**Product**
A remote-controlled, programmable toy robot in human form, for children of about five and up. It should walk, dance, sing and be posed.

**Why**
Our range has no robot between wind-up walkers and hobby kits. A contract factory will build it on an ordinary toy line, so nothing may need skilled setting.

**Goals**
- Moves forwards and backwards and turns on the spot at 0.12 m/s or more. Feet need not lift.
- In its walk, one foot passes the other by at least 15 mm, and the arms swing with the legs.
- Arms hold any pose set by hand.
- Eyes light up; at least two minutes of songs and speech.
- Stores a series of moves.

**Size and surroundings**
- 240 to 300 mm tall, at most 420 g with cells.
- Dry indoor use on hard floors and tables. Stands on an 8° tilt.
- White with yellow trim that cannot chip. The main switch is on the chest, in silver.

**Power and control**
- Three AAA (IEC R03) cells, 4.5 V, for one hour of play.
- Off must cut the cells, whatever the controller does.
- Obeys our existing infrared handset (38 kHz, NEC code), which is not part of this job.

**Safety**
- Survives a 0.45 N m twist on a leg, a 110 N push on the head and a 70 N pull on an arm.
- A leg or foot forced by hand gives way and still works afterwards.
- Cells can be reached only with a tool, and no fastener comes loose when the cover is off.

**Business**
- 200,000 a year.
- Retail price about 25 US dollars; factory cost at most 7 dollars without handset and cells.

**Design reasoning**

## What the brief asks of the legs

At the 420 g limit the robot weighs 4.1 N. An 8° tilt pulls it downhill with 4.1 × sin 8° = 0.57 N. That is little for a motor. The hard part is a walk that looks alive for 7 dollars, with legs that survive the safety tests.

| Way to walk | What it needs | Verdict |
|---|---|---|
| Lift each foot | Feet 44 mm wide at 56 mm centres leave the inner edges 6 mm from the middle, so the body must shift sideways past that at each step. This usually takes four powered joints; at about a dollar each they use over half the budget | Too dear |
| One driven base, fixed legs | Two motors | Cheap, but no foot passes the other |
| A driven roller foot on each free-swinging leg | Two motors | Chosen |

Both feet together glide, opposed they turn the robot, and in turn they push one foot past the other.

## Keeping the feet flat and the body between them

Thigh and thigh rod form a parallelogram between pelvis and shin, so the shin keeps its lean. The hip swings about 12° each way. With 49.6 mm from hip to knee, the feet pass by 20.6 mm.

A rocker in the pelvis has a ball in a fork on each hip lever. When one thigh goes forward the other goes back, which keeps the torso between the feet. The thigh leans 3.5° forward at mid-stroke, so at full stride one leg stands 1.2 mm shorter. I accept the slight sway.

Each hip lever also reaches 43.5 mm up to a slotted crank on the shoulder shaft. The arm swings 20° against its leg without another motor.

## An ankle that gives, but not by itself

A rigid ankle would pass every knock into the plastic. Instead, a lever fixed to the foot stands inside the shin, with one spring in its window. The spring is squeezed whichever way the ankle turns. Its rate is about 2 N/mm and it is fitted 4 mm short, so it holds with 8.1 N × 22 mm = 178 N mm. The whole 4.1 N on one front roller, 41.5 mm ahead of the ankle, makes 170 N mm, so by 5% the robot does not sag before it tips. Springs vary more than that, so these must be ordered with a least fitted load of 7.8 N. Posts in the shin stop the lever at 12°.

## Drive in each foot

A size 130 brushed motor lies across the foot. The train is 37/9 × 37/9 × 21/10 = 35.5 to 1. At an expected 5,600 rpm the 20 mm rollers give 0.165 m/s. With one 37/9 stage fewer it would be 0.68 m/s, and a stride would be over in 0.06 s.

Rated torque at the rollers is 0.7 mN m × 35.5 × 0.6 = 15 mN m. That is 1.5 N of push from one foot, against 0.57 N needed. Two idlers drive both front and rear rollers, so the foot pulls wherever the weight lies.

The gearbox plate carries the gear pins, the second gear's sleeve and the near axle bearings. One moulding therefore sets every centre distance, and the line adjusts nothing.

## Where the safety loads go

- **Leg twist, 0.45 N m.** The rod's hub meets the end of a slot in the thigh, 11.3 mm from the hip: 40 N, close to the pelvis on a steel pin.
- **Head push, 110 N.** With the robot held upright, the load runs from head to ankles and passes 16.5 mm behind the knees. Each rod takes 55 × 16.5 / 11.1 = 82 N. Its 3 mm pin bends over 13.5 mm: 82 × 13.5 / 2.65 = 418 MPa, hence hardened steel. A push straight over the hips bends the 4 mm hip pin to 55 × 14 / 6.3 = 122 MPa.
- **Arm pull, 70 N.** The load acts 13.5 mm outside the torso's bearing. The hollow 10.5 mm root of the shoulder shaft sees 945 / 108 = 9 MPa.

## Arms that stay where they are put

Shoulder clutch, arm spread, elbow and wrist each squeeze a 1.5 mm O-ring cord into a 1.2 mm gap. One bought ring serves all eight joints. Detents would hold only set poses.

## Materials and moulds

At 200,000 a year, injection moulding suits every plastic piece. Body shells are split in halves so that ribs, posts and bearings draw with the core. Walls are mostly 1.2 to 1.4 mm, and most core features have 0.6 to 1° of draft. Left and right leg and arm shells are mirror images.

| Pieces | Material | Process |
|---|---|---|
| Shells, gearbox, rollers | ABS | Injection moulding |
| Collar, ears, caps, thigh plates, toe domes | Yellow ABS | Injection moulding; colour goes right through |
| Chest button | ABS | Injection moulding, sprayed silver |
| Gears, hip levers, rocker, shoulder shafts and cranks | Acetal, for sliding | Injection moulding |
| Thigh rods, ankle levers | PA6-GF30, for stiffness | Injection moulding |
| Tyres | TPE | Injection moulding |
| Eye lenses | Smoked PC | Injection moulding |
| Axles | Steel C10C | Cold heading, knurling, zinc plating |
| Ankle springs | Spring steel | Coiling |
| Boards | FR4 | Surface mounting |

Motors, speaker, switch, battery contacts, O-rings, pins, brass sleeves and 48 screws are bought.

## Power, sound and wires

The chest button works a latching switch on two MOSFETs, which cut everything from the cells. Two bridges limit each motor to 0.36 A. A voice chip holds 170 s of sound. The infrared receiver looks out through the right eye.

Two leads run down each leg through a groove in the pelvis, a window in the thigh and a notched rib in the shin. Six leads pass through the neck.

## Building and opening it

1. Load the gearboxes, then close foot, shin and thigh round their levers and pins.
2. Close the pelvis round hip levers and rocker, and screw on the legs.
3. Lay the chest face down as a nest. Add the main board and the pelvis, and snap the arms into their jaws.
4. Plug in the leads at the main board, screw on the back, then fit collar and head with its two plugs.
5. Fit cells and door, and test.

The door's screw has a thin waist that keeps it in the door. All other repairs start with screws too.

## Check against the brief

| Target | Verdict |
|---|---|
| 240 to 300 mm tall | Met: 270 mm |
| At most 420 g | Not shown yet: 331 g budgeted, about 380 g expected with cells; pieces to be summed and a sample weighed |
| 0.12 m/s | To be tested; 0.165 m/s expected straight ahead, the tyres' scrub in turns still to be worked out |
| Feet pass by 15 mm, arms swing | Met: 20.6 mm, 20° |
| Arms hold poses | To be tested |
| Lit eyes, two minutes of sound | Met: two LEDs, 170 s |
| Stored moves | To be tested with the controller's program |
| 8° tilt | To be tested; rollers 50 mm apart under a centre of mass about 120 mm up give 11.8° before it tips. The gears' drag must also stop it rolling off, with 0.57 N × 10 mm = 5.7 mN m; not yet shown |
| Colours, silver switch | Met: trim coloured right through, button sprayed |
| One hour on three AAA | To be tested; gliding draws about 0.5 A, and an hour of that is about all an alkaline AAA gives, so the motors' share of play must be settled first |
| Off cuts the cells | Met: the switch works the MOSFETs' gates directly |
| Handset | Missed from the sides and behind; frequency met; code, which rests on the controller's program, and range to be tested |
| Twist, push and pull | To be tested |
| Forced leg or foot recovers | To be tested; past 12° hip and ankle meet fixed stops, whose strength needs a sum |
| Cells behind a tool, screw kept | Met: a screw shuts the door, and its 2.3 mm thread can't drop through the 2 mm hole |
| 7 dollars | Not costed. Two motors, unpowered legs and arms, and one ring size serve it; 48 screws work against it |

The main weak spots stay open. Standing free, the robot folds forward at less than 20 N on the head (2 × 178 / 18, less the body's own weight), because the ankles give. The buyer must still say whether the 110 N applies standing free; if so, each ankle needs a spring that holds over 110 × 18 / 2 = 990 N mm. The receiver sees only forwards, so a robot that walks past or away from the child no longer obeys, even near a table's edge. Before release further receivers, which the model still lacks, must cover the robot's sides and back, which adds to the factory cost, and a sample must be steered and stopped from all sides. Their number, places, windows and leads have to be worked out first: the speaker fills the back of the head, the cells fill the back of the torso, and the ears have no window. The pans under the feet clear the floor by 2.2 mm, which suits hard floors and not carpet.

design.py (build123d, millimetres) builds the pieces and their assembly, and ends with product, the parts list, where each made piece names the folder of its shop programs. Its other words: bodies: what moves as one, the first standing still; joins: how the copies of a body hold; joints: a tree, each at 0 in the pose drawn; flexible: thin and springy; stops: copies that meet at the end of a range; loops: pins that close a linkage; couples: gears, screws, belts and cables; rolls: how it runs on the floor; springs: their two ends; cables: drawn only; order: each copy with the way it comes from, and how far; show: about six seconds of the product at work; along: threaded on before the wire is fixed; yearly: how many are made in a year; spec: the ratings, loads, sizes and flows of such a product; drives: what moves each axis; tools: tool points with their payload. Part 1 of 4:

FILE: design.py
"""Remote-controlled humanoid toy robot on driven roller feet. +x is forward, -y its right side.

Every shell is a half that is drawn in its mould: the parting is z = 0 and the outside looks to +z. It has a skin (the outer
form, with what the cavity cuts into it) and a core (the room inside, less bosses and ribs). Body shells keep their height
above the floor as y, so that each size of the side view stands once. The opposite hand is the mirror image in the parting.
"""
import math
from collections import namedtuple
from functools import cache

from build123d import *


def slope(degrees):
    return math.tan(math.radians(degrees))


def polar(centre, radius, degrees):
    return centre[0] + radius * math.cos(math.radians(degrees)), centre[1] + radius * math.sin(math.radians(degrees))


def moved(point, by):
    return point[0] + by[0], point[1] + by[1]


def both_sides(points):
    """An outline that is symmetric about x = 0, from its right half."""
    return [*points, *((-p[0], *p[1:]) for p in reversed(points) if p[0])]


def oblong(x0, x1, y0, y1, r=0):
    return [(x0, y0, r), (x1, y0, r), (x1, y1, r), (x0, y1, r)]


def band(path, width, radii):
    """The outline of a strip along path, bent to the given radius at each inner point."""
    ways = [math.degrees(math.atan2(b[1] - a[1], b[0] - a[0])) for a, b in zip(path, path[1:])]
    turns = [(b - a + 180) % 360 - 180 for a, b in zip(ways[:1] + ways, ways + ways[-1:])]
    left, right = ([(*polar(p, s * width / 2 / math.cos(math.radians(turn / 2)), a + turn / 2 + 90), r - s * math.copysign(width / 2, turn) if turn else 0)
                    for p, a, turn, r in zip(path, ways[:1] + ways, turns, radii)] for s in (1, -1))
    return left + right[::-1]


def arc_slot(centre, radius, degrees, sweep, width):
    """The way of a pin that swings by sweep to each side of degrees."""
    half, ends = width / 2, sweep + math.degrees(width / 2 / radius)
    return [(*polar(centre, (radius + half) / (1 if k else math.cos(math.radians(ends) / 2)), degrees + k * ends), half if k else radius) for k in (-1, 0, 1)] + [
        (*polar(centre, radius - half, degrees + k * ends), half) for k in (1, -1)]


# ---------------------------------------------------------------- mouldings and screws
WALL, THIN_WALL = 1.4, 1.25  # the second of shins, forearms and skull
RIB = 1.2
DRAFT, FINE_DRAFT, PIN_DRAFT, SKIN_DRAFT, END_DRAFT = 1.0, 0.85, 0.6, 2.0, 1.5
PLAY = 0.15  # a side, between pieces that move
SCREW_D, SCREW_L, LONG_SCREW_L = 2.3, 8, 10  # thread-forming pan heads
PILOT_D, CLEAR_D, WELL_D = 1.9, 2.5, 5
POST_D, BOSS_D = 4.4, 7.2  # round a pilot; round a well, and the journal of knee, ankle, shoulder and elbow
SPIGOT, SEAT = 1, 2.6  # a post reaches so far into its boss; the head bears so far over the parting
BORE_D, THRUST_D = 7.5, 11.4  # eye on such a journal; face that presses its friction ring
RING_D, RING_CORD, RING_GAP = 7.5, 1.5, 1.2  # O-ring that gives the hand-set joints their friction, squeezed by a fifth
LEG_BORE_D, SLEEVE_D = 7.35, 10.4  # the closer eye of knee and ankle, and the sleeve round it
RIM_PIN_D, RIM_PIN_L, RIM_STUD_D, RIM_BOSS_D = 1.8, 2.2, 2.6, 3.8  # pins that keep the rims of two halves flush; the bosses under pin and hole
LEAD_IN = 0.4  # chamfer at the mouth of a bore or socket

# ---------------------------------------------------------------- axes, as (x, height) in the side view
HIP, KNEE, ANKLE = (0, 141.5), (3, 92), (-18, 32.5)
LEG_Y = 28  # middle of each leg
SHOULDER_Y, SHOULDER_Z = 45.5, 209  # where the spread axis crosses the swing axis
UPPER_ARM_L, ELBOW_L = 36, 14  # spread axis to elbow; elbow to the forearm's seam
STRIDE, SPREAD, ELBOW_BEND = 12, (10, 113), 90  # ranges
RIGHT_POSE, LEFT_POSE = (5, 43, 53), (2, 24, 0)

# ---------------------------------------------------------------- head: rows are (height, half width, depth from the parting)
HEAD_BASE, HEAD_FLAT = 222, 24.4  # underside; half width over the flats round the ears
HELMET = [(222, 11, 13.5), (225, 17.3, 20.5), (230, 22.3, 26), (238, 25.4, 28.3), (246, 25.7, 28.7), (253, 24, 27.2), (259, 20.8, 24.2), (265, 14.8, 18), (268.7, 7.8, 9.7), (270, 1.5, 1.8)]
FACE = [(222.2, 10.4, 12.8), (225.3, 16.9, 20), (230.2, 21.9, 25.3), (238, 24.9, 27.3), (246, 25.2, 26.9), (253, 23.5, 25.9), (258.8, 20.4, 23.3), (264.7, 14.4, 17.4), (268.3, 7.4, 9.2), (269.5, 1.3, 1.5)]
FACE_FULL, SKULL_FULL = (0.62, 0.62), (0.6, 0.6)
FACE_WINDOW = both_sides([(3, 246.5, 20), (10, 247.6, 20), (17, 250.6, 2.5), (20.5, 247, 4), (20.5, 236, 10), (17.3, 229.5, 3), (9, 225, 3)])
SKULL = [(222, 11, 18), (225, 17.3, 26), (230, 22.3, 32), (238, 25.4, 36), (246, 25.7, 36), (253, 24, 33), (259, 20.8, 29), (265, 14.8, 21.3), (268.7, 7.8, 11.3), (270, 1.5, 2.2)]
NAPE = [(219, 27.5, 6.5), (224, 27.5, 13), (230, 27.5, 18.7), (238, 27.5, 22.5), (247, 27.5, 25), (256, 27.5, 26.1), (273, 27.5, 26.6)]
HEAD_SCREWS = [(-17.8, 250), (17.8, 250)]
SOUND_SLOTS, SOUND_SLOT_H = [(248.8, 9), (243.5, 7.5), (238.2, 9)], 1.5  # height and half length of each
EAR_Z, EAR_D, EAR_DISC_D, EAR_H, EAR_STEM_D, EAR_GRIP = 243, 26, 18, 3, 10, WALL + 0.25
EYE_Y, EYE_Z, EYE_D, EYE_SEAT, EYE_TIP, LENS_FLANGE, LENS_FLAT = 10.5, 238.3, 7.2, 20.5, 24.8, 1, 3.8
MOUTH = both_sides([(1.3, 231.2, 2), (3.2, 232.6, 0.4), (2.5, 233.4, 0.4), (1, 232.3, 1)])
HELMET_CREASE, CREASE_DEPTH = [(-16, 252), (-9.7, 255.4), (-3, 257), (3, 257), (8, 255.2)], 0.2  # from the nape over each ear, in the side view
SPEAKER_D, SPEAKER_Z, SPEAKER_SEAT, SPEAKER_RIM, SPEAKER_PADS = 28, 246.5, 15, 1.1, 8.9
SPEAKER_SCREWS = [(-10, 260.5), (10, 260.5)]
EYE_BOARD, EYE_BOARD_Z, EYE_BOARD_X, EYE_BOARD_T = (30, 16), 238.3, 14.5, 1.2  # size, middle, underside, thickness
EYE_BOARD_SCREW = (0, 242.3)
NECK_W, NECK_FLANGE_W, NECK_DEPTH, NECK_TOP = 7, 9.5, 6.5, 225.9  # halves, and its height
JAW_BRACE, HEAD_RIM_PINS = (10.5, 229), [(-17.4, 229.8), (17.4, 229.8)]

# ---------------------------------------------------------------- torso: rows as for the head
TORSO_TOP = 220.6
CHEST = [(166, 32.8, 25.9), (180, 33.8, 28.7), (189, 34, 29), (198, 33.6, 28), (205, 32.6, 25.3), (211, 31, 20.6), (217, 27.3, 15), (220.6, 19, 9.5)]
BELLY = [(150, 34, 22.3), (156, 33.4, 22.8), (162, 31.3, 23.6), (172, 32, 25.8), (180, 32.9, 27.4), (189, 33.5, 28.4), (198, 33.1, 27.5), (205, 32.1, 24.7), (210.8, 30.5, 20.1), (216.7, 26.9, 14.6), (220.1, 18.8, 9.2)]
BACK = [(166, 32.8, 25.2), (180, 33.8, 27.8), (189, 34, 28.8), (198, 33.6, 29.5), (205, 32.6, 29.3), (211, 31, 28), (217, 27.3, 25), (220.6, 19, 19)]
LOINS = [(150, 34, 20.5), (156, 33.4, 20.8), (162, 31.3, 21), (172, 32, 23.5), (180, 32.9, 26.3), (189, 33.5, 28.1), (198, 33.1, 29), (205, 32.1, 28.8), (210.8, 30.5, 27.5), (216.7, 26.9, 24.5), (220.1, 18.8, 18.6)]
FRONT_FULL, BACK_FULL = (0.66, 0.66), (0.84, 0.84)
SHELF_Z = 152.4
SHELF = both_sides([(14.5, SHELF_Z), (40, 156.6), (40, 240)])  # the underside rises over each thigh
CHEST_EDGE = both_sides([(6, 180.3, 14), (14, 176.5, 10), (19, 173.3, 6), (40, 172), (40, 160)])
CHEST_LINE = both_sides([(15.5, 191.8), (20, 199.2), (34, 203.8)][::-1])  # a groove from each shoulder to the button
BACK_LINE, LINE_W = [(23, 188.5), (30, 197.5)], 0.6  # and one to the battery door
HIP_ARCH_Z, HIP_ARCH_R, HIP_ARCH_H = 133.8, 28.2, 0.5  # the raised arch over each thigh
BUTTON_Z, BUTTON_D, BUTTON_SEAT, BUTTON_TIP, BUTTON_FLANGE = 189.5, 12, 25.6, 30.1, 1.1
BUTTON_FACE = BUTTON_SEAT - 2 * PLAY  # the flange stands clear of its seat, so that the switch comes right out
RECESS_DEPTH, RECESS_SPAN = 2, (184, 221)
RECESS_OVALS = [(23, 205, 8.3, 13.3, 16.8), (38, 205, 22, 27, 31)]  # y, middle height, half height, reach forward and back
APRON, APRON_X, APRON_LEAN = both_sides([(8.5, 138.8, 2), (12.5, 143, 2), (13, 153.6)]), 22.4, 7  # hangs before the pelvis
APRON_DISC = (0, 147), 9
TAIL, TAIL_X = oblong(-12.5, 12.5, 144.5, 153.6, 1), 22.8  # hangs behind it
HIP_PACK, HIP_PACK_X = oblong(-21, 21, 158.6, 168.4, 1.5), 25.4
PACK_FOOT, PACK_FOOT_X = oblong(-20.3, 20.3, 150, 165, 1.5), 24.9  # set back under a ledge
TORSO_SCREWS = [(-16, 162), (16, 162), (-20, 200.5), (20, 200.5)]  # the upper two lie under the cells
TORSO_RIM_PINS = [(-29.7, 178), (29.7, 178)]
COLLAR = [(24.8, -8.5, 4), (24.8, 8.5, 4), (11, 15.3, 6), (-7, 12, 4), (-15.6, 6, 3), (-15.6, -6, 3), (-7, -12, 4), (11, -15.3, 6)]  # seen from above
COLLAR_PEAK, COLLAR_PEAK_H = oblong(-15.2, -13.2, -5, 5, 0.9), 2.9  # stands behind the nape
COLLAR_T, COLLAR_GAP = 1.2, 0.04
CELL_D, CELL_L, CELL_PITCH, CELL_Z, CELL_X = 10.3, 44.3, 11.3, 191.7, 19.8  # IEC R03 (AAA), lying across
BAY_W, BAY_FLOOR = 24.6, 14.5  # half width; depth of its floor from the parting
BAY = oblong(-BAY_W, BAY_W, CELL_Z - 1.5 * CELL_PITCH, CELL_Z + 1.5 * CELL_PITCH)
CONTACT_T, CONTACT_H, CONTACT_BUTTON, CONTACT_SLOT = 0.3, 8, 0.5, 0.5
TAG_W, TAG_L, TANG_L, TANG_H = 3, 5.5, 2.6, 0.6  # each contact's tag goes through the bay's floor, and its tang springs out behind it
CONTACTS = {"plus": (1, -1), "minus": (-1, 1), "upper bridge": (1, 0.5), "lower bridge": (-1, -0.5)}  # end of the bay, and cell pitches from its middle
DOOR, DOOR_T = oblong(-26, 26, 169, 216.4, 3), 1.4
TONGUES, TONGUE_T, TONGUE_GRIP = [(-11, -2), (2, 11)], 1.6, 2.1  # from and to; thickness; how far they reach down behind the back shell
DOOR_SCREW, DOOR_SEAT, DOOR_HOOK = (0, 212.4), 25.6, HIP_PACK_X - WALL - 0.1
DOOR_SCREW_L, DOOR_THREAD_L, WAIST_D, DOOR_HOLE_D = 14, 6.2, 1.6, 2  # the door's screw stays in it by a waist, and is out of its boss before the waist ends
WAIST_L = DOOR_SCREW_L - DOOR_THREAD_L
MAIN_BOARD, MAIN_BOARD_Z, MAIN_BOARD_X, MAIN_BOARD_T = (40, 30), 181.5, 15, 1.2  # as for the eye board
MAIN_BOARD_SCREWS = [(-16, 190), (16, 190)]
# Upright sockets stand on the open side of each board, clear of the linkage: middle, turn, pins, pitch, and height with the plug
Socket = namedtuple("Socket", "at turn pins pitch height")
SOCKETS = {"cells": Socket((16.4, -3), 90, 2, 2, 8), "right motor": Socket((-16.4, -11), 0, 2, 1.5, 6), "left motor": Socket((16.4, -11), 0, 2, 1.5, 6), "head": Socket((0, 12.7), 0, 6, 1.5, 6)}
EYE_SOCKETS = {"main board": Socket((0, -5.2), 0, 6, 1.5, 6), "speaker": Socket((4.8, -0.2), 0, 2, 1.5, 6)}
RECEIVER_AT, LED_RISE, LENS_LEGS = (-EYE_Y, -0.9), 1.9, [(0, -3.6), (-2.6, 2.5), (2.6, 2.5)]  # the infrared receiver looks out through the right eye, under its LED
SWITCH_W, SWITCH_BODY_H, SWITCH_H, SWITCH_STEM, SWITCH_TRAVEL, SWITCH_LATCH = 7, 7, 12, (3, 2), 2, 1  # push on, push off
SWITCH_FOOT = 4  # the plunger's foot, which the switch's lid stops
WIRE_COMB_Y, WIRE_COMB_Z, WIRE_COMB_X = 25.5, 171, 6  # notched ribs keep the cells' leads off the linkage
WIRE_D, CELL_WIRE_D, HEAD_WIRE_D = 0.9, 1.1, 0.7  # AWG 28, 26 and 30

# ---------------------------------------------------------------- pelvis and the linkage in it
PELVIS_W = 14  # half width
PELVIS = [(20, SHELF_Z), (18.7, 143.5, 20), (14.5, 129, 12), (-15.5, 129, 12), (-20, 140, 15), (-20.5, SHELF_Z)]
PELVIS_NECK, PELVIS_FLANGE = 13, 16.5  # half lengths
PELVIS_SCREWS = [(14.9, 147.8), (-15.6, 147.8)]
HIP_SHAFT_D, HIP_SLEEVE_D, KEY, HIP_KEY_L = 8.5, 11.3, 5.2, 4.5  # the key is the square end of hip and shoulder shafts
HIP_PIN_D, HIP_PIN_L = 4, 45  # a steel pin runs in both hip shafts, and keeps the legs from splaying
LEVER_Y, LEVER_T, LEVER_L, PIN_D = 5.5, 3, 43.5, 3  # inner face, thickness, length and pin
ROCKER_X, ROCKER_ARM, ROCKER_BALL, ROCKER_D, ROCKER_TIP_D = 9.5, 7, 4.4, 5, 4
ROCKER_RIB, ROCKER_WALL, ROCKER_END, STOUT_RIB = 12.6, 15.8, 17.8, 1.6  # its two bearings and its tip, which lies behind the apron
CLOSE_PLAY = 0.1  # on the diameter, where play would let the body flop
ROD_HUB_D, ROD_PIN_D, ROD_PIN_L, KNEE_PIN_L = 6, 3, 60, 12  # steel pins carry the thigh rods: one through the pelvis, one in each shin
CRANK_Y, CRANK_T, CRANK_HUB, CRANK_L, CRANK_W = 9, 2.8, 4, 28.5, 8.8  # slotted crank of the shoulder
SHAFT_ROOT_D, SHAFT_NECK_D, SHAFT_ROOT_Y, SHAFT_NECK_Y = 10.5, 7.1, 27.3, 19.5  # the shoulder shaft is thickest where the arm bends it
JAW_Y, JAW_T, JAW_GRIP = 16.9, 1.5, 0.17  # the chest holds each shaft between two snap jaws until the back is on
SHOULDER_RIB_Y = CRANK_Y + CRANK_HUB + PLAY
WIRE_HOLE_R, WIRE_HOLE_ANGLE, WIRE_HOLE_D = 10.2, -52, 5.2  # a window in the thigh, wide enough for the motor's plug
GROOVE_X, GROOVE_W, GROOVE_DEPTH = 7.3, 2.6, 2  # the motor's leads are laid into the side of the pelvis from outside

# ---------------------------------------------------------------- leg: rows are (height, rear, front, half width)
THIGH = [(89, -5, 20.8, 13.2), (97, -6.4, 20.7, 13.3), (107, -9, 19.4, 13.4), (118, -12.9, 18.2, 13.5), (128, -15.7, 18.5, 13.5), (137, -16.7, 18.1, 13.5), (145, -14.8, 15.2, 13), (150.5, -9, 10, 10), (153.1, -2, 3, 3)]
THIGH_FULL = (0.84, 0.8)
THIGH_END = [(-14, 100.6), (-3, 94.2), (8, 92.9), (24, 94), (24, 80), (-14, 80)]
KNEE_CAP, KNEE_CAP_W = [(10, 96), (17, 96), (17.2, 91, 12), (15.8, 86.8, 0.6), (10, 88)], 8.5  # fills the gap before the knee
THIGH_SCREW_OUT, THIGH_SCREW_IN = (9, 118.5), (10.3, 141.5)  # under the plate; behind the pelvis
THIGH_PLATE = [(0.2, 146.3), (-3.2, 144.7), (-4.3, 140), (-4.6, 134), (-3.7, 128), (-3.7, 124.3), (-6.6, 120.6), (-7.9, 116.5), (-6.3, 113.3), (-2.8, 112.7), (3.2, 115.4), (9.5, 113.7), (12.6, 115),
               (13.5, 118.6), (11.5, 122.3), (7.7, 125.8), (6.9, 129), (7.2, 134), (5.6, 140), (3.7, 144.6)]
PLATE_SEAT, PLATE_H, PLATE_PEG, PEG_D = 12, 3.2, (-3.3, 117), 2.4
THIGH_RIM_PIN = (16.9, 105)
KNEE_D, KNEE_FACE, KNEE_LUG, KNEE_LUG_D = 20, 15.4, 11.7, 15.6  # disc; half widths over the discs and over the thigh's lugs; those lugs
SHIN = [(29, -27.5, 11.4, 12.8), (35, -28.6, 11.9, 14.3), (39.5, -29.8, 12, 16.2), (45, -31.3, 12, 17.2), (53, -31.5, 12.3, 17.3), (63, -29.2, 13.4, 17.1), (72.5, -22.6, 15.5, 16.7), (81, -14.5, 18.2, 16), (87, -9.5, 20.2, 14.8), (94, -6.5, 20.4, 13.6)]
SHIN_FULL, SHIN_FLAT = (0.92, 0.84), 15.1
SHIN_TOP, SHIN_BEVEL = [(-30, 90), (10, 90.2), (24, 88.4), (24, 100), (-30, 100)], 1.8
SHIN_END = [(-40, 42), (-30, 38.5), (-25, 34.5), (-11, 32), (15, 32), (15, 20), (-40, 20)]
SHIN_SCREW = (4.5, 44)
KNEE_POCKET, KNEE_POCKET_W = [(-13.8, 79.5, 3), (-18.8, 88, 14), (-16.6, 102.3), (-4, 94), (-4, 80)], 7.6  # behind the knee, round the thigh rod's eye
STAR = [(-5.9, 71.6), (-8.3, 68.6), (-5.9, 61.2), (-6.8, 57), (-11.1, 59.7), (-15.2, 64.8), (-19.3, 66.9), (-22.2, 63.9), (-19.9, 59.7), (-12.6, 56.1), (-7.7, 50.7), (-8.3, 46.3), (-9.2, 43), (-6.6, 40.5), (-4.3, 43.2), (-4.4, 47.7),
        (-1.2, 50.4), (2, 48.6), (5.2, 46.3), (8.2, 48.9), (6.9, 52.2), (2, 53.1), (-1.8, 56.7), (-1.8, 61.6), (2, 62.4), (5.8, 60.9), (9.4, 63.2), (11, 67.7), (9.2, 70.2), (5.8, 67.1), (2.3, 65.3), (-1.2, 66.8), (-3.2, 70.4)]
STAR_DEPTH = 0.35
ANKLE_D, ANKLE_FACE, ANKLE_LUG = 20.6, 21.9, 12.4
ANKLE_LUG_D, ANKLE_LUG_T = 13.2, 1.6  # the shin's lug, which carries the body's weight
ANKLE_GUSSETS, GUSSET_FACE = [(4, 11.9), (70, 11.9), (140, 18)], 3.6  # angle and reach of the ribs that brace the ankle's sleeve; their edge from the parting
WIRE_GRIP, WIRE_GRIP_GAP = (7.5, 68), 0.8  # two ribs pinch the motor's leads in the shin
WIRE_INSET = 1.5  # below them the leads run so far inside the leg's middle, beside the ankle lever
# Thigh and thigh rod form a parallelogram from the pelvis to the shin, which keeps its lean while the thigh swings.
THIGH_ROD_OFFSET = (-11, -2.5)
ROD_TOP, ROD_FOOT = moved(HIP, THIGH_ROD_OFFSET), moved(KNEE, THIGH_ROD_OFFSET)
THIGH_ROD_BENDS, ROD_T, ROD_W = [(-4.4, 118), (-4.8, 106.5), (-11.3, 96.5)], 4, 5.4
ROD_HUB_END = LEG_Y - PELVIS_W - 0.25  # from the leg's middle; the hub shows in the thigh's slot, where it is led onto its pin
# A lever that is fast to the foot stands in the shin. One spring lies in its window and between ribs of the shin, and is squeezed either way:
# it holds the ankle in the middle with 180 N mm, more than the robot can put on it without tipping, and brings it back after a knock.
ANKLE_LEVER_ANGLE, ANKLE_LEVER_T, ANKLE_LEVER_Y = 75, 2.6, 0.1  # its lean, thickness, and near face from the leg's middle
SPRING_ARM, SPRING_D, SPRING_WIRE, SPRING_L, SPRING_FREE, SPRING_COILS = 22, 6.5, 0.7, 14, 18, 6
SPRING_Y = ANKLE_LEVER_Y + ANKLE_LEVER_T / 2
ANKLE_STOP_R, ANKLE_NOSE_W = 32.5, 6  # the lever's nose meets a post of the shin at each end
ANKLE_STOPS = [polar(ANKLE, ANKLE_STOP_R, ANKLE_LEVER_ANGLE + way * (STRIDE + math.degrees(math.asin((ANKLE_NOSE_W + RIM_BOSS_D) / 2 / ANKLE_STOP_R)))) for way in (-1, 1)]

# ---------------------------------------------------------------- foot: rows as for the leg
FOOT = [(3.7, -38.3, 38.3, 18.7), (6, -40.8, 41.1, 20.5), (10, -42.5, 43.2, 21), (17, -42.4, 42.8, 21.1), (24, -41.3, 39.3, 20.7), (30, -39, 37.2, 19.2), (35, -36.8, 34.3, 15.5), (39, -34, 29, 9.5)]
BUMPER = [(3.4, -38.7, 38.7, 19.1), (6, -41.7, 42.1, 21.2), (10, -43.6, 44.4, 21.9), (16, -43.5, 44.3, 22), (21.5, -42.9, 43.2, 21.7), (25, -39.6, 37.2, 19.2)]
SOLE_PANS = [(oblong(-35, 34.5, 2.2, 8, 2), 14.3), (oblong(-18.4, 3.9, 3.2, 8, 1.5), 18.3)]  # shallow pans under the gears, and their half widths
SOLE_WINDOW = 9.8  # half length of the opening round each tyre
FOOT_FULL, FOOT_CROWN = (0.88, 0.72), 0.48
INSTEP_AT, INSTEP_ANGLE = (10, 37.4), 8
INSTEP = [(-50, -5), (50, -5), (50, INSTEP_AT[1] - 40 * slope(INSTEP_ANGLE)), INSTEP_AT, (-50, INSTEP_AT[1])]
ARCH = [(-18, -2), (-18, 9, 12), (-25, 21, 14), (-38, 25.5), (-38, 30), (24, 30), (24, 26), (9, 23, 13), (2.5, 9, 12), (2.5, -2)]  # between the heel and toe bumpers
FOOT_MOUTH, FOOT_MOUTH_W = oblong(-32.6, 14.7, 25, 52), 15.7  # where the shin goes in
DOME_AT, DOME_SIZE, DOME_STEM = polar(INSTEP_AT, 15, -INSTEP_ANGLE), (9.8, 7.4, 4.5), (4, 2.5)  # half length, half width, height
DOME_GRIP = WALL + 0.2
TOE_SCREW, HEEL_SCREW = (36.5, 18.5), (-32.5, 30)
FOOT_RIM_PINS = [(-40.7, 12)]

# ---------------------------------------------------------------- foot drive
# 37/9 x 37/9 x 21/10 = 35.5 to 1. The second gear turns on a fixed brass sleeve, clear of the motor shaft inside it, and drives both rollers through two idlers.
MODULE, PINION_Z, GEAR_Z, SECOND_Z, IDLER_Z, AXLE_GEAR_Z = 0.5, 9, 37, 10, 36, 21  # 20 degree teeth
SHIFT, ADDENDUM, DEDENDUM, BACKLASH = 0.4, 0.95, 1.2, 0.1  # the backlash comes off the large wheels
RATIO = (GEAR_Z / PINION_Z) ** 2 * AXLE_GEAR_Z / SECOND_Z
GEAR_T, PINION_T, WHEEL_T = 2, 2.3, 1.5  # plain gears; the two parts of a compound gear
GEAR_PLAY, GEAR_PRESS, GEAR_LEAD_IN = 0.08, 0.06, 0.2  # on the diameter of a running and of a pressed bore; chamfer at its mouth
SHAFT_D, AXLE_CHAMFER, AXLE_END_D, AXLE_COLLAR_D, AXLE_COLLAR_T = 2, 0.2, 1.6, 3.2, 0.8  # the roller stops on the collar, the gear on the step
DRIVE_X = -1.5  # the drive lies under the centre of mass
ROLLER_D, ROLLER_W, TYRE_T, MOTOR_Z = 20, 14.2, 2, 14.6
TYRE_STRETCH, BEAD_H = 0.3, 0.4  # the tyre's bore is so much smaller a side; a bead keeps it from walking off
PIN_X, AXLE_Z = MODULE * (PINION_Z + GEAR_Z) / 2, ROLLER_D / 2
AXLE_X = PIN_X + math.sqrt((MODULE * (IDLER_Z + AXLE_GEAR_Z) / 2) ** 2 - (MOTOR_Z - AXLE_Z) ** 2)
AXLES, GEAR_PINS, MOTOR_AT = [(AXLE_X, AXLE_Z), (-AXLE_X, AXLE_Z)], [(PIN_X, MOTOR_Z), (-PIN_X, MOTOR_Z)], (0, MOTOR_Z)
MOTOR_D, MOTOR_FLATS, MOTOR_L, MOTOR_BOSS_D, MOTOR_BOSS_H, MOTOR_SHAFT_L = 20.1, 15.1, 25, 6.1, 1.6, 9.4  # size 130
EYELET_D, EYELET_WALL, EYELET_L, EYELET_FLANGE_D = 3, 0.25, 5, 5  # the sleeve: a DIN 7340 tubular rivet, its flange shut in by the motor's boss
MOTOR_FACE = 7.4  # from the foot's middle, as are the next sizes
PLATE_FACE, EYELET_SEAT = MOTOR_FACE + 1.4, MOTOR_FACE + MOTOR_BOSS_H + EYELET_WALL + 0.05
PAD_FACE = EYELET_SEAT + RIB  # the plate's pads, on which the gears run
IDLER_FACE = PAD_FACE + PLAY
FIRST_FACE, PINION_FACE = IDLER_FACE + GEAR_T + PLAY, IDLER_FACE + PINION_T + WHEEL_T + 0.4
THRUST_FACE = FIRST_FACE + PINION_T + WHEEL_T + PLAY
GEARBOX_W, AXLE_BOSS_W, AXLE_BOSS_D, AXLE_L = 13.9, 15.9, 5, 28
GEAR_PIN_L, GEAR_PIN_SEAT = 10, MOTOR_FACE + 1
GEARBOX_SCREWS, GEARBOX_LUG, DOWEL_D = [(22.4, 23), (-22.4, 23)], 2.2, 3.6  # the ends of the screw posts are the plate's dowels
GEARBOX = both_sides([(32.4, 5.7, 4), (32.4, 14.6, 4), (25.4, 18.9, 2), (25.4, 25.7, 3)])
GEAR_HOOD_W = THRUST_FACE + 0.25 + RIB
GEAR_HOOD = [(-22.6, 6.4, 3), (11.2, 6.4, 5), (11.2, 25.6, 10.5), (-22.6, 25.6, 10.5)]
TERMINAL_X, TERMINAL_TOP, TERMINAL_Z = 3.5, MOTOR_FLATS / 2 + 1.9, 2.5 - MOTOR_L
MOTOR_RPM, MOTOR_RATED, MOTOR_PEAK, EFFICIENCY = 5600, 0.0007, 0.00125, 0.6  # gliding on three cells; N m at best efficiency, and at the bridge's limit; of four meshes and their journals

# ---------------------------------------------------------------- arm: y runs up the limb
CAP = [(-13.4, -16.3, 9.5, 13), (-9, -16.7, 12.3, 14.8), (-2, -15.6, 15, 15.6), (5, -13, 15.8, 15.2), (10, -10, 13, 13.6), (13, -5.5, 7.5, 10.3)]  # rows (outward, bottom, top, half depth)
CAP_FULL, CAP_CROWN, CAP_RELIEF = (0.92, 0.62), 0.33, 0.6
CAP_PANEL, CAP_LIP = oblong(-8.5, 5.5, -9.5, 6, 3.5), 9.4
CAP_SLOT, CAP_SLOT_W = [(-0.4, -24), (24, -24), (24, 12), (-8, 12), (-8, -6)], 6.8
SHOULDER_FLANGE_Y, SHOULDER_FLANGE_D, FLANGE_D, FLANGE_T = SHOULDER_Y + CAP[0][0] + WALL + 2 * PLAY, 15, 11, 1.2  # of shoulder and wrist
CAP_RIM_PINS = [(-10.6, -13.2), (-7, 10.4)]
CLUTCH_GROOVE, CLUTCH_LIP, CLUTCH_LIP_D = 1.9, 0.5, 9  # the clutch ring lies between the flange of the shaft and a lip of the cap
BALL_R, BALL_W = 8.5, 5.2  # the upper arm's head; half its thickness
ARM_NECK = [(-22, -7.2, 7.2, 7.2), (-17.5, -7, 7, 7), (-12, -5.5, 5.5, 5.8), (-3, -4.8, 4.8, 5.2)]  # rows (along, rear, front, half width)
SLEEVE = [(-39, -9.6, 9.6, 9.8), (-29, -10.6, 10.6, 10.5), (-20, -11.9, 11.9, 11.4), (-18, -11.2, 11.2, 10.7)]
SLEEVE_SCREW, SLEEVE_MITRE = (-1.5, -24), 50
ELBOW_D, ELBOW_FACE, ELBOW_LUG = 14.8, 12.3, 7.4
CUFF = [(PLAY - ELBOW_L, -10.4, 10.4, 9.8), (-7, -10, 10, 9.6), (3, -9.4, 9.4, 9.3)]
CUFF_SCREW, CUFF_RIM_PIN = (-6.2, -4.8), (7.4, -9.6)
PANEL_W, PANEL_H = 6, 11.2  # the raised strip on the outside of cuff and forearm
FOREARM = [(-56, -6, 6.5, 7.2), (-53, -9.3, 11, 10.6), (-47, -11, 13, 11.9), (-39, -10.8, 12.6, 12), (-30, -10.5, 11.2, 11.6), (-ELBOW_L - PLAY, -9.8, 9.8, 10.4)]  # rows (along, inner, outer, half depth)
FOREARM_PANEL = [(-41.5, 7, 12.2, 1.8), (-39.5, 6, 13.6, 4.6), (-35, 5, 13.4, 6.2), (-ELBOW_L - 0.2, 4, PANEL_H, PANEL_W)]
FINGERS, FINGER_W = [(-14.2, -42, 4), (-14.2, -54, 5.5), (-5, -57.2, 7), (7, -55.5, 4), (2, -42, 4)], 5.3
FINGER_CREASES, PALM_CREASE = [[(-7.6, -47), (-10.4, -50)], [(-10.4, -51.4), (-8.4, -53)]], [(-0.8, -33.4), (-3.4, -36)]
THUMB, THUMB_H = [(-13, -35, 3), (-15.5, -42.5, 3), (-9.5, -51, 3), (-3.5, -47, 3), (-6.5, -36, 3)], 13.4
FOREARM_SCREWS = [(2, -19.3), (3, -42.5)]
WRIST_BORE, WRIST_WALL = 3, 1.7  # the second is the forearm's end, which takes a pull on the fist
ARM_FULL = (0.7, 0.7)

# ---------------------------------------------------------------- drafted forms
ADD, CUT, COMMON = Mode.ADD, Mode.SUBTRACT, Mode.INTERSECT


def outline(corners, inset, z):
    """A polygon of corners (x, y) or (x, y, radius), drawn in by inset, at the height z."""
    points, count = [Vector(c[0], c[1], z) for c in corners], len(corners)
    hand = math.copysign(1, sum(points[i - 1].cross(points[i]).Z for i in range(count)))
    sides = [points[(i + 1) % count] - points[i] for i in range(count)]
    turns = [math.atan2(sides[i - 1].cross(sides[i]).Z, sides[i - 1].dot(sides[i])) for i in range(count)]
    needs = [(c[2] if len(c) > 2 else 0) * abs(math.tan(t / 2)) for c, t in zip(corners, turns)]
    fits = [min(1, 0.97 * sides[i].length / (needs[i] + needs[(i + 1) % count] + 1e-9)) for i in range(count)]
    bends = []
    for i in range(count):
        a, b, half = sides[i - 1].normalized(), sides[i].normalized(), abs(turns[i]) / 2
        tip = points[i] + Vector(-(a + b).Y, (a + b).X) * (hand * inset / (1 + a.dot(b)))
        if not needs[i]:
            bends.append([tip])
            continue
        r = max(corners[i][2] * min(fits[i - 1], fits[i]) - inset * hand * math.copysign(1, turns[i]), 0.1)
        bends.append([tip - a * r * math.tan(half), tip + (b - a).normalized() * (r / math.cos(half) - r), tip + b * r * math.tan(half)])
    edges = []
    for bend, following in zip(bends, bends[1:] + bends[:1]):
        if len(bend) > 1:
            edges.append(Edge.make_three_point_arc(*bend))
        edges.append(Edge.make_line(bend[-1], following[0]))
    return Wire(edges)


def prism(corners, z0, z1, inset=0.0, draft=DRAFT, edge=0.0):
    """The outline from z0 up to z1. It narrows upward by draft, or widens if that is negative; edge rounds its top."""
    solid = Solid.make_loft([outline(corners, inset, z0), outline(corners, inset + (z1 - z0) * slope(draft), z1)], ruled=True)
    return solid.fillet(edge, solid.edges().group_by(Axis.Z)[-1]) if edge > 0 else solid


def peg(at, d, z0, z1, draft=DRAFT, edge=0.0):
    """A round prism, d across at z0."""
    base, top = Plane((at[0], at[1], z0)), d / 2 - (z1 - z0) * slope(draft)
    solid = Solid.make_cone(d / 2, top, z1 - z0, base) if draft else Solid.make_cylinder(d / 2, z1 - z0, base)
    return solid.fillet(edge, solid.faces().sort_by(Axis.Z)[-1].edges()) if edge > 0 else solid


def flowing(points, levels, ruled=False):
    """A loft of one smooth closed curve, drawn in by inset at each level (inset, z)."""
    ring = [Vector(p) for p in points]
    hand = math.copysign(1, sum(ring[i - 1].cross(ring[i]).Z for i in range(len(ring))))
    ways = [((ring[(i + 1) % len(ring)] - p).normalized() + (p - ring[i - 1]).normalized()).normalized() for i, p in enumerate(ring)]
    knots = [0.0]
    for a, b in zip(ring, ring[1:] + ring[:1]):
        knots.append(knots[-1] + (b - a).length)
    curves = [Edge.make_spline([p + Vector(-w.Y * hand * inset, w.X * hand * inset, z) for p, w in zip(ring, ways)], periodic=True, parameters=knots) for inset, z in levels]
    return Solid.make_loft([Wire([c]) for c in curves], ruled)


def turned(profile, at=Plane.XY):
    """A solid of revolution about z from (radius, z) corners."""
    return at * Solid.revolve(Face(Wire.make_polygon([(r, 0, z) for r, z in profile])), 360, Axis.Z)


def above(solid, z=0.0):
    return solid.split(Plane.XY.offset(z), Keep.TOP)


def below(solid, z=0.0):
    return solid.split(Plane.XY.offset(z), Keep.BOTTOM)


def smoothed(rows, count=600):
    """Many rows at even steps, on curves that pass through the given ones and never overshoot."""
    steps = [math.hypot(b[0] - a[0], max(abs(v - u) for u, v in zip(a[1:4], b[1:4]))) for a, b in zip(rows, rows[1:])]
    rates = [[(v - u) / h for u, v in zip(a, b)] for a, b, h in zip(rows, rows[1:], steps)]
    inner = [[(p * k + q * h) / (h + k) if p * q > 0 else 0 for p, q in zip(a, b)] for a, b, h, k in zip(rates, rates[1:], steps, steps[1:])]
    inner = [[math.copysign(min(abs(s), 3 * abs(p), 3 * abs(q)), s) for s, p, q in zip(*three)] for three in zip(inner, rates, rates[1:])]
    first, last = ([max(0.2, 2 - s / r) * r if r else 0 for r, s in zip(rates[i], inner[i])] for i in (0, -1))
    slopes, out = [first, *inner, last], []
    for i in range(count + 1):
        s, k = i * sum(steps) / count, 0
        while k < len(steps) - 1 and s > steps[k]:
            s, k = s - steps[k], k + 1
        t, h = s / steps[k], steps[k]
        out.append([(1 + 2 * t) * (1 - t) ** 2 * a + t * (1 - t) ** 2 * h * p + t * t * (3 - 2 * t) * b + t * t * (t - 1) * h * q for a, b, p, q in zip(rows[k], rows[k + 1], slopes[k], slopes[k + 1])])
    return out


def hull(rows, wall=0.0, full=(0.8, 0.8), crown=0.5, along="y", stations=16):
    """Half of a sculpted body, lofted through rows (place along it, from, to, height over the parting) and drawn in by wall.
    A row of three (place, half width, height) is symmetric. full: how square each shoulder is (0.55 an ellipse, 1 nearly a box);
    crown: where the height peaks. All its sides and both ends lean in from the parting."""
    fine = smoothed([r if len(r) > 3 else (r[0], -r[1], r[1], r[2]) for r in rows])
    start, end, sections = fine[0][0], fine[-1][0], []
    for k in range(stations):
        i = round(k * (len(fine) - 1) / (stations - 1))
        u, a0, a1, high = fine[i]
        if wall:
            u += wall * (1 - 2 * (u - start) / (end - start))
            near = [(r, math.copysign(math.sqrt(max(wall ** 2 - (r[0] - u) ** 2, 0)), wall)) for r in fine if abs(r[0] - u) <= abs(wall) + 1e-6]
            least, most = (min, max) if wall > 0 else (max, min)
            a0, a1, high = most(r[1] + w for r, w in near), least(r[2] - w for r, w in near), least(r[3] - w for r, w in near)
        p, q = fine[max(i - 5, 0)], fine[min(i + 5, len(fine) - 1)]
        tilt, peak = slope(END_DRAFT) * (1 - 2 * k / (stations - 1)), a0 + crown * (a1 - a0)
        spot = lambda a, z: Vector(a, u + tilt * z, z) if along == "y" else Vector(u + tilt * z, a, z)
        quarters = []
        for a, f, column in ((a0, full[0], 1), (a1, full[1], 2)):
            lean = min(slope(SKIN_DRAFT) * f * high * min(math.hypot(1, (q[column] - p[column]) / (q[0] - p[0])), 3), 0.3 * abs(peak - a))
            inward = a + math.copysign(lean, peak - a)
            quarters.append([spot(a, -0.3), spot(inward, f * high), spot(peak + f * (inward - peak), high), spot(peak, high)])
        sections.append(Wire([Edge.make_bezier(*quarters[0]), Edge.make_bezier(*reversed(quarters[1])), Edge.make_line(quarters[1][0], quarters[0][0])]))
    return above(Solid.make_loft(sections))


def other_hand(shape):
    with BuildPart() as hand:
        add(shape.mirror(Plane.XY))
    return hand.part


# ---------------------------------------------------------------- features that many halves share
# pins stand out beyond the parting, plugs are holes that the cavity sinks into them, and slides form what faces sideways.
Half = namedtuple("Half", "skin core pins plugs slides", defaults=((), (), ()))


def moulded(half):
    with BuildPart() as piece:
        add(half.skin)
        if half.core:
            add(half.core, mode=CUT)
        if half.pins:
            add(list(half.pins))
    return piece.part


def bosses(places, d, top, bottom=0.0):
    """Round bosses that hang from the wall toward the parting."""
    return [peg(at, d, bottom, top, -FINE_DRAFT) for at in places]


def wells(places, top, seat=SEAT, hole=CLEAR_D):
    return [turned([(0, -1), (hole / 2, -1), (hole / 2, seat), (WELL_D / 2, seat), (WELL_D / 2 + (top - seat) * slope(FINE_DRAFT), top), (0, top)], Pos(*at)) for at in places]


def sockets(places):
    return [peg(at, POST_D + 0.2, 0, SPIGOT, 0) for at in places]


def pilots(places, end, mouth=0.0):
    """Tapered holes for thread-forming screws, which come in at the height mouth."""
    r = PILOT_D / 2
    return [turned([(0, mouth), (r, mouth), (r - abs(end - mouth) * slope(PIN_DRAFT), end), (0, end)], Pos(*at)) for at in places]


def spigots(places):
    r = POST_D / 2
    return [turned([(PILOT_D / 2, 0), (PILOT_D / 2, -SPIGOT), (r - 0.3, -SPIGOT), (r, 0.3 - SPIGOT), (r, 0)], Pos(*at)) for at in places]


def rim_pins(places):
    r = RIM_PIN_D / 2
    return [turned([(0, 0), (0, -RIM_PIN_L), (r - 0.3, -RIM_PIN_L), (r, 0.4 - RIM_PIN_L), (r, 0)], Pos(*at)) for at in places]


def rim_holes(places, depth=RIM_PIN_L + 0.6):
    return [peg(at, RIM_PIN_D + 0.1, 0, depth, PIN_DRAFT) for at in places]


def seat_hole(at, d, mouth, end, chamfer=LEAD_IN, land=None):
    """The seat of a steel pin, with a lead-in at its mouth. A deep one is straight only for a land at its end."""
    way = math.copysign(1, end - mouth)
    wide = d / 2 + (round((abs(end - mouth) - land) * slope(PIN_DRAFT), 2) if land else 0)
    return turned([(0, mouth), (wide + chamfer, mouth), (wide, mouth + way * chamfer), *([(d / 2, end - way * land)] if land else []), (d / 2, end), (0, end)], Pos(*at))


def web(a, b, bottom, top, thick=RIB):
    """A rib from a to b."""
    across = math.degrees(math.atan2(b[1] - a[1], b[0] - a[0])) + 90
    return prism([polar(a, thick / 2, across), polar(b, thick / 2, across), polar(b, -thick / 2, across), polar(a, -thick / 2, across)], bottom, top, draft=-FINE_DRAFT)


def thrust_ribs(at, bottom, top, span=THRUST_D):
    return [web(polar(at, span / 2, a), polar(at, -span / 2, a), bottom, top) for a in (45, 135)]


def lying(profile, axis, at):
    """The half above the parting of a turned form whose axis, "x" or "y", lies in the parting."""
    return above(turned(profile, Plane((*at, 0), x_dir=(0, 0, -1), z_dir=(1, 0, 0) if axis == "x" else (0, 1, 0))))


def half_bore(d, start, end, axis, at):
    ends = oblong(start, end, -d, d) if axis == "x" else oblong(-d, d, start, end)
    return lying([(0, start - 1), (d / 2, start - 1), (d / 2, end + 1), (0, end + 1)], axis, at) & prism([moved(corner, at) for corner in ends], 0, d)


def comb(a, b, bottom, top, gap, depth, along):
    """A rib from a to b with a flared notch in its edge, so far along it, into which leads are pushed."""
    way = math.degrees(math.atan2(b[1] - a[1], b[0] - a[0]))
    notch = [polar(polar(a, along + i * gap / 2, way), j * 3, way + 90) for i, j in ((-1, -1), (1, -1), (1, 1), (-1, 1))]
    return web(a, b, bottom, top).cut(prism(notch, bottom - 0.1, bottom + depth, -0.1, PIN_DRAFT), prism(notch, bottom - 0.1, bottom + 1.3, -1, 40))


def ringed_disc(at, d, face):
    """The barrel of a knee or ankle: a raised ring, a groove and a low dome."""
    r = d / 2
    return turned([(0, 0), (r + 0.3, 0), (r - 0.1, face - 1.1), (r - 0.9, face - 0.3), (r - 1.6, face - 0.3), (r - 1.7, face), (r - 4.2, face), (r - 4.5, face - 0.6), (r - 5.2, face - 0.6), (r - 5.7, face), (0, face + 0.3)], Pos(*at))


def square_key(at, play=0.0):
    half = KEY / 2 + play
    return oblong(at[0] - half, at[0] + half, at[1] - half, at[1] + half, 1)


def key_socket(at, mouth, end):
    """Takes the square end of a shaft from the height mouth up, with a lead-in."""
    return [prism(square_key(at, 0.05), mouth, end, draft=FINE_DRAFT), prism(square_key(at, 0.05), mouth, mouth + LEAD_IN + 0.1, -LEAD_IN, 45)]


# ---------------------------------------------------------------- thigh
@cache
def thigh_form(wall):
    with BuildPart() as form:
        add(hull(THIGH, wall, THIGH_FULL, stations=20))
        add(prism(THIGH_END, -1, 16, -wall, -FINE_DRAFT), mode=CUT)
        add(peg(KNEE, KNEE_D + 0.6 + 2 * wall, KNEE_LUG - wall, 16, -DRAFT), mode=CUT)  # room for the shin's disc
        if wall:
            add(prism([(9, 98), (15.6, 98), (15.8, 91, 10), (13.6, 84), (9, 84)], 0, KNEE_CAP_W - wall))  # the wires pass behind the knee cap
            add(prism(oblong(-12, 12.5, 80, 96.5), 0, KNEE_LUG - wall))  # open for the rod's pin
            add(prism(oblong(-14, -3, 94, 112), 0, ROD_T / 2 + 0.5))  # the thigh rod comes out behind the knee
            add([*bosses([KNEE], SLEEVE_D, KNEE_LUG), *bosses([THIGH_RIM_PIN], RIM_BOSS_D, 15)], mode=CUT)
        else:
            add([peg(KNEE, KNEE_LUG_D, 0, KNEE_LUG), prism(KNEE_CAP, 0, KNEE_CAP_W)])
            add(peg(KNEE, LEG_BORE_D, -0.1, 13, -FINE_DRAFT), mode=CUT)
    return form.part


@cache
def thigh_outer():
    floor = HIP_KEY_L + WALL
    with BuildPart() as skin:
        add(thigh_form(0))
        add(flowing(THIGH_PLATE, [(-PLAY, PLATE_SEAT), (-2 * PLAY, 15)], True), mode=CUT)
        add([peg(HIP, BOSS_D + 0.1, floor, 15, -FINE_DRAFT), peg(HIP, CLEAR_D, -1, 6, 0), peg(PLATE_PEG, PEG_D + 0.1, 9, 15, 0), *wells([THIGH_SCREW_OUT], 15)], mode=CUT)
    with BuildPart() as core:
        add(thigh_form(WALL))
        add(flowing(THIGH_PLATE, [(-1.2, PLATE_SEAT - WALL), (-1.5, 15)], True), mode=CUT)
        add([*bosses([HIP], SLEEVE_D, 15), *bosses([THIGH_SCREW_OUT], BOSS_D, 15), *bosses([THIGH_SCREW_IN], POST_D, 15), web(moved(ROD_TOP, (0, 4.5)), moved(ROD_TOP, (0, -4.5)), ROD_T / 2 + 0.3, 15)], mode=CUT)  # the rib keeps the rod on its pin
        add([*key_socket(HIP, 0, HIP_KEY_L), *sockets([THIGH_SCREW_OUT]), *pilots([THIGH_SCREW_IN], 9.5), *rim_holes([THIGH_RIM_PIN], 6)])
    return Half(skin.part, core.part, spigots([THIGH_SCREW_IN]))

@cache
def thigh_inner():
    reach, angle = math.hypot(*THIGH_ROD_OFFSET), math.degrees(math.atan2(THIGH_ROD_OFFSET[1], THIGH_ROD_OFFSET[0]))
    with BuildPart() as skin:
        add(thigh_form(0))
        add(prism(arc_slot(HIP, reach, angle, STRIDE - 1.2, ROD_HUB_D), 4.6, 15, draft=-FINE_DRAFT), mode=CUT)  # its ends stop the hip on the rod's hub
        add(prism(arc_slot(HIP, WIRE_HOLE_R, WIRE_HOLE_ANGLE, STRIDE, WIRE_HOLE_D), 8, 15, draft=-FINE_DRAFT), mode=CUT)
        add([peg(HIP, HIP_SHAFT_D - 0.25, 7, 15, -FINE_DRAFT), peg(HIP, HIP_SHAFT_D - 0.3, THIGH[4][3] - LEAD_IN - 0.1, 15, -45), *wells([THIGH_SCREW_IN], 15)], mode=CUT)
    with BuildPart() as core:
        add(thigh_form(WALL))
        add([*bosses([HIP], HIP_SLEEVE_D - 0.2, 15, 8), *bosses([THIGH_SCREW_IN], BOSS_D, 15), *bosses([THIGH_SCREW_OUT], POST_D, 15)], mode=CUT)
        add([*sockets([THIGH_SCREW_IN]), *pilots([THIGH_SCREW_OUT], 11)])
    return Half(skin.part, core.part, [*spigots([THIGH_SCREW_OUT]), *rim_pins([THIGH_RIM_PIN])])


@cache
def thigh_plate():
    floor = HIP_KEY_L + WALL - PLATE_SEAT
    well = peg(HIP, WELL_D - 0.2, floor + RIB, PLATE_H + 1, -FINE_DRAFT)
    with BuildPart() as skin:
        add(flowing(THIGH_PLATE, [(0, 0), (0.05, 1.1), (0.15, 2.1), (0.45, 2.85), (1.1, PLATE_H)]))
        add(peg(HIP, BOSS_D, PLATE_H - 1.2, PLATE_H + 0.35, edge=0.3))  # the ring round the screw's well
        add(well, mode=CUT)
    with BuildPart() as core:
        add(flowing(THIGH_PLATE, [(WALL, 0), (WALL + 0.2, PLATE_H - WALL)], True))
        add([prism(oblong(-8, 8, HIP[1] - 3.8, 150), 0, PLATE_H), peg(PLATE_PEG, 3.4, 0, PLATE_H, -DRAFT)], mode=CUT)
    with BuildPart() as tube:
        add(peg(HIP, BOSS_D - 0.2, floor, 0, -FINE_DRAFT))
        add([well, peg(HIP, CLEAR_D, floor - 1, 0, 0)], mode=CUT)
    return Half(skin.part, core.part, [tube.part, peg(PLATE_PEG, PEG_D, -2.2, 0, 0)], [well])


@cache
def make_right_thigh_outer():
    return moulded(thigh_outer())


@cache
def make_left_thigh_inner():
    return moulded(thigh_inner())


@cache
def make_right_thigh_plate():
    return moulded(thigh_plate())


def make_left_thigh_outer():
    return other_hand(make_right_thigh_outer())


def make_right_thigh_inner():
    return other_hand(make_left_thigh_inner())


def make_left_thigh_plate():
    return other_hand(make_right_thigh_plate())


# ---------------------------------------------------------------- shin
def calf(wall):
    return below(hull(SHIN, wall, SHIN_FULL, stations=18), SHIN_FLAT - wall)


@cache
def shin_form(wall):
    lug = ANKLE_LUG - ANKLE_LUG_T if wall else ANKLE_LUG
    with BuildPart() as form:
        add(calf(wall))
        add(peg(moved(KNEE, (0, -2.8)), KNEE_D + 2 * wall, SHIN_FLAT - 0.9 - wall, 18, -20), mode=CUT)  # scoop under the knee disc
        add(peg(ANKLE, ANKLE_D + 0.9 + 2 * wall, lug, 18, -DRAFT), mode=CUT)  # room for the foot's barrel
        if wall:
            add(prism([*KNEE_POCKET[:2], (-16, 106), (0, 106), (0, 80)], 0, KNEE_POCKET_W - wall, wall))
            add([peg(KNEE, KNEE_LUG_D + 0.8, 0, KNEE_LUG + PLAY), prism([(-7.9, 90.6), (15, 90.6), (15, 106), (-11.4, 106), (-7.9, 96)], 0, KNEE_LUG + PLAY)])  # the thigh swings here
            add(peg(ANKLE, 16.4, 0, lug))
            add([*bosses([KNEE], BOSS_D, 16), *bosses([ROD_FOOT], ROD_HUB_D - 0.3, 16, ROD_T / 2 + PLAY), *bosses(ANKLE_STOPS, RIM_BOSS_D, 16)], mode=CUT)
            add(seat_hole(ROD_FOOT, ROD_PIN_D + 0.02, ROD_T / 2 + PLAY, KNEE_PIN_L / 2 + 0.2, 0.3))
        else:
            add([prism(SHIN_TOP, -1, 18, draft=-FINE_DRAFT), prism(SHIN_END, -1, 18, draft=-FINE_DRAFT)], mode=CUT)
            add(prism(SHIN_TOP, SHIN_FLAT - 5, SHIN_FLAT + 1, draft=-math.degrees(math.atan2(SHIN_BEVEL, 4))), mode=CUT)  # bevel of the top rim
            add([prism(KNEE_POCKET, 0, KNEE_POCKET_W), ringed_disc(KNEE, KNEE_D, KNEE_FACE), peg(ANKLE, ANKLE_LUG_D, 0, lug)])
            add(prism([ANKLE, polar(ANKLE, ANKLE_LUG_D / 2 - 0.1, -50), polar(ANKLE, ANKLE_D / 2, 0), polar(ANKLE, ANKLE_LUG_D / 2, 30)], 0, lug))  # blends the lug into the shin's end
            add(peg(ANKLE, LEG_BORE_D, -0.1, 13, -FINE_DRAFT), mode=CUT)
    return form.part


def on_lever(along, across):
    """A place on the ankle lever: along it from the ankle, and across it toward the toes."""
    return polar(polar(ANKLE, along, ANKLE_LEVER_ANGLE), across, ANKLE_LEVER_ANGLE - 90)


def shin_fittings(lever, spring):
    """The sleeve round the ankle's journal with its gussets, the notched rib that grips the leads, and the spring's two seats and its bed.
    lever, spring: how far these two reach from the parting into this half."""
    (x, z), end, face = WIRE_GRIP, (SPRING_L + RIB) / 2, max(lever + PLAY, 0)
    grip = web((x - 3, z), (x + 3, z), 0, 16) - prism(oblong(x - 1.3, x + 1.3, z - 2, z + 2), -1, WIRE_GRIP_GAP / 2)
    seats = [web(on_lever(SPRING_ARM - SPRING_D / 2 - 0.5, way * end), on_lever(SPRING_ARM + SPRING_D / 2 - 0.5, way * end), face, 16) for way in (-1, 1)]
    gussets = [web(polar(ANKLE, SLEEVE_D / 2 - 0.5, angle), polar(ANKLE, reach, angle), GUSSET_FACE, 16, 1) for angle, reach in ANKLE_GUSSETS]
    return [*bosses([ANKLE], SLEEVE_D, ANKLE_LUG, face), *gussets, grip, *seats, web(on_lever(SPRING_ARM, -end), on_lever(SPRING_ARM, end), spring + 0.3, 16, 1)]


@cache
def shin_outer():
    with BuildPart() as skin:
        add(shin_form(0))
        add(flowing(STAR, [(0.1, 9), (-0.05, 16)], True) - calf(STAR_DEPTH), mode=CUT)
    with BuildPart() as core:
        add(shin_form(THIN_WALL))
        add(prism(oblong(-34, -20, 30, 39.5, 2), 0, ANKLE_LEVER_Y + ANKLE_LEVER_T + 0.4))  # the ankle lever reaches back to the heel
        add([*bosses([SHIN_SCREW], POST_D, 16), *shin_fittings(ANKLE_LEVER_Y + ANKLE_LEVER_T, SPRING_Y + SPRING_D / 2)], mode=CUT)
        add(pilots([KNEE, SHIN_SCREW], 12.5))
    return Half(skin.part, core.part, [*spigots([KNEE, SHIN_SCREW]), *rim_pins(ANKLE_STOPS)])


@cache
def shin_inner():
    with BuildPart() as skin:
        add(shin_form(0))
        add(wells([KNEE, SHIN_SCREW], 18), mode=CUT)
    with BuildPart() as core:
        add(shin_form(THIN_WALL))
        add([*bosses([SHIN_SCREW], BOSS_D, 16), *shin_fittings(-ANKLE_LEVER_Y, SPRING_D / 2 - SPRING_Y)], mode=CUT)
        add([*sockets([KNEE, SHIN_SCREW]), *rim_holes(ANKLE_STOPS, 10)])
    return Half(skin.part, core.part)


@cache
def make_right_shin_outer():
    return moulded(shin_outer())


@cache
def make_left_shin_inner():
    return moulded(shin_inner())


def make_left_shin_outer():
    return other_hand(make_right_shin_outer())


def make_right_shin_inner():
    return other_hand(make_left_shin_inner())


# ---------------------------------------------------------------- thigh rod, ankle lever and spring
@cache
def make_left_thigh_rod():
    """A bowed rod with an eye at its foot and a long hub at its top; drawn from its outer face."""
    hub = ROD_T / 2 + ROD_HUB_END
    with BuildPart() as rod:
        add(prism(band([ROD_TOP, *THIGH_ROD_BENDS, ROD_FOOT], ROD_W, [12] * 5), 0, ROD_T))
        add([peg(ROD_FOOT, ROD_HUB_D + 1, 0, ROD_T), peg(ROD_TOP, ROD_HUB_D - 0.3, 0, hub, PIN_DRAFT)])
        add([seat_hole(ROD_FOOT, ROD_PIN_D + CLOSE_PLAY, ROD_T, -1), seat_hole(ROD_TOP, ROD_PIN_D + CLOSE_PLAY, hub, -1, 0.6, 6)], mode=CUT)
    return rod.part


def make_right_thigh_rod():
    return other_hand(make_left_thigh_rod())


def make_ankle_lever():
    """Sits on the foot's journal and heel post, and carries the spring's window and the nose that ends the ankle's range."""
    half, low, high, nose = SPRING_L / 2, SPRING_ARM - SPRING_D / 2 - 0.6, SPRING_ARM + SPRING_D / 2 + 0.3, ANKLE_NOSE_W / 2
    blade = both_sides([(5, 0), (half + 3, low - 1, 6), (half + 3, high + 2.4, 3.5), (nose, high + 2.4, 1), (nose, ANKLE_STOP_R + 2, 1.5)])
    with BuildPart() as lever:
        add(prism([(*on_lever(p[1], p[0]), *p[2:]) for p in blade], 0, ANKLE_LEVER_T, draft=0))
        add([prism(band([ANKLE, HEEL_SCREW], BOSS_D - 0.4, [0, 0]), 0, ANKLE_LEVER_T, draft=0), peg(ANKLE, SLEEVE_D + 1.6, 0, ANKLE_LEVER_T, 0), peg(HEEL_SCREW, BOSS_D + 0.2, 0, ANKLE_LEVER_T, 0)])
        add(prism([(*on_lever(p[1], p[0]), 0.3) for p in oblong(-half, half, low, high)], -1, ANKLE_LEVER_T + 1, draft=0), mode=CUT)
        add(prism([(*on_lever(p[1], p[0]), 1) for p in both_sides([(2.4, 8), (5, low - 3)])], -1, ANKLE_LEVER_T + 1, draft=0), mode=CUT)
        add([peg(ANKLE, LEG_BORE_D + 0.05, -1, ANKLE_LEVER_T + 1, 0), peg(HEEL_SCREW, POST_D + 0.2, -1, ANKLE_LEVER_T + 1, 0)], mode=CUT)
    return lever.part


def make_ankle_spring():
    with BuildPart() as spring:
        with BuildSketch():
            Circle(SPRING_D / 2)
            Circle(SPRING_D / 2 - SPRING_WIRE, mode=CUT)
        extrude(amount=SPRING_L)
    return spring.part


# ---------------------------------------------------------------- foot
def on_instep(along, up):
    return polar(polar(DOME_AT, along, -INSTEP_ANGLE), up, 90 - INSTEP_ANGLE)
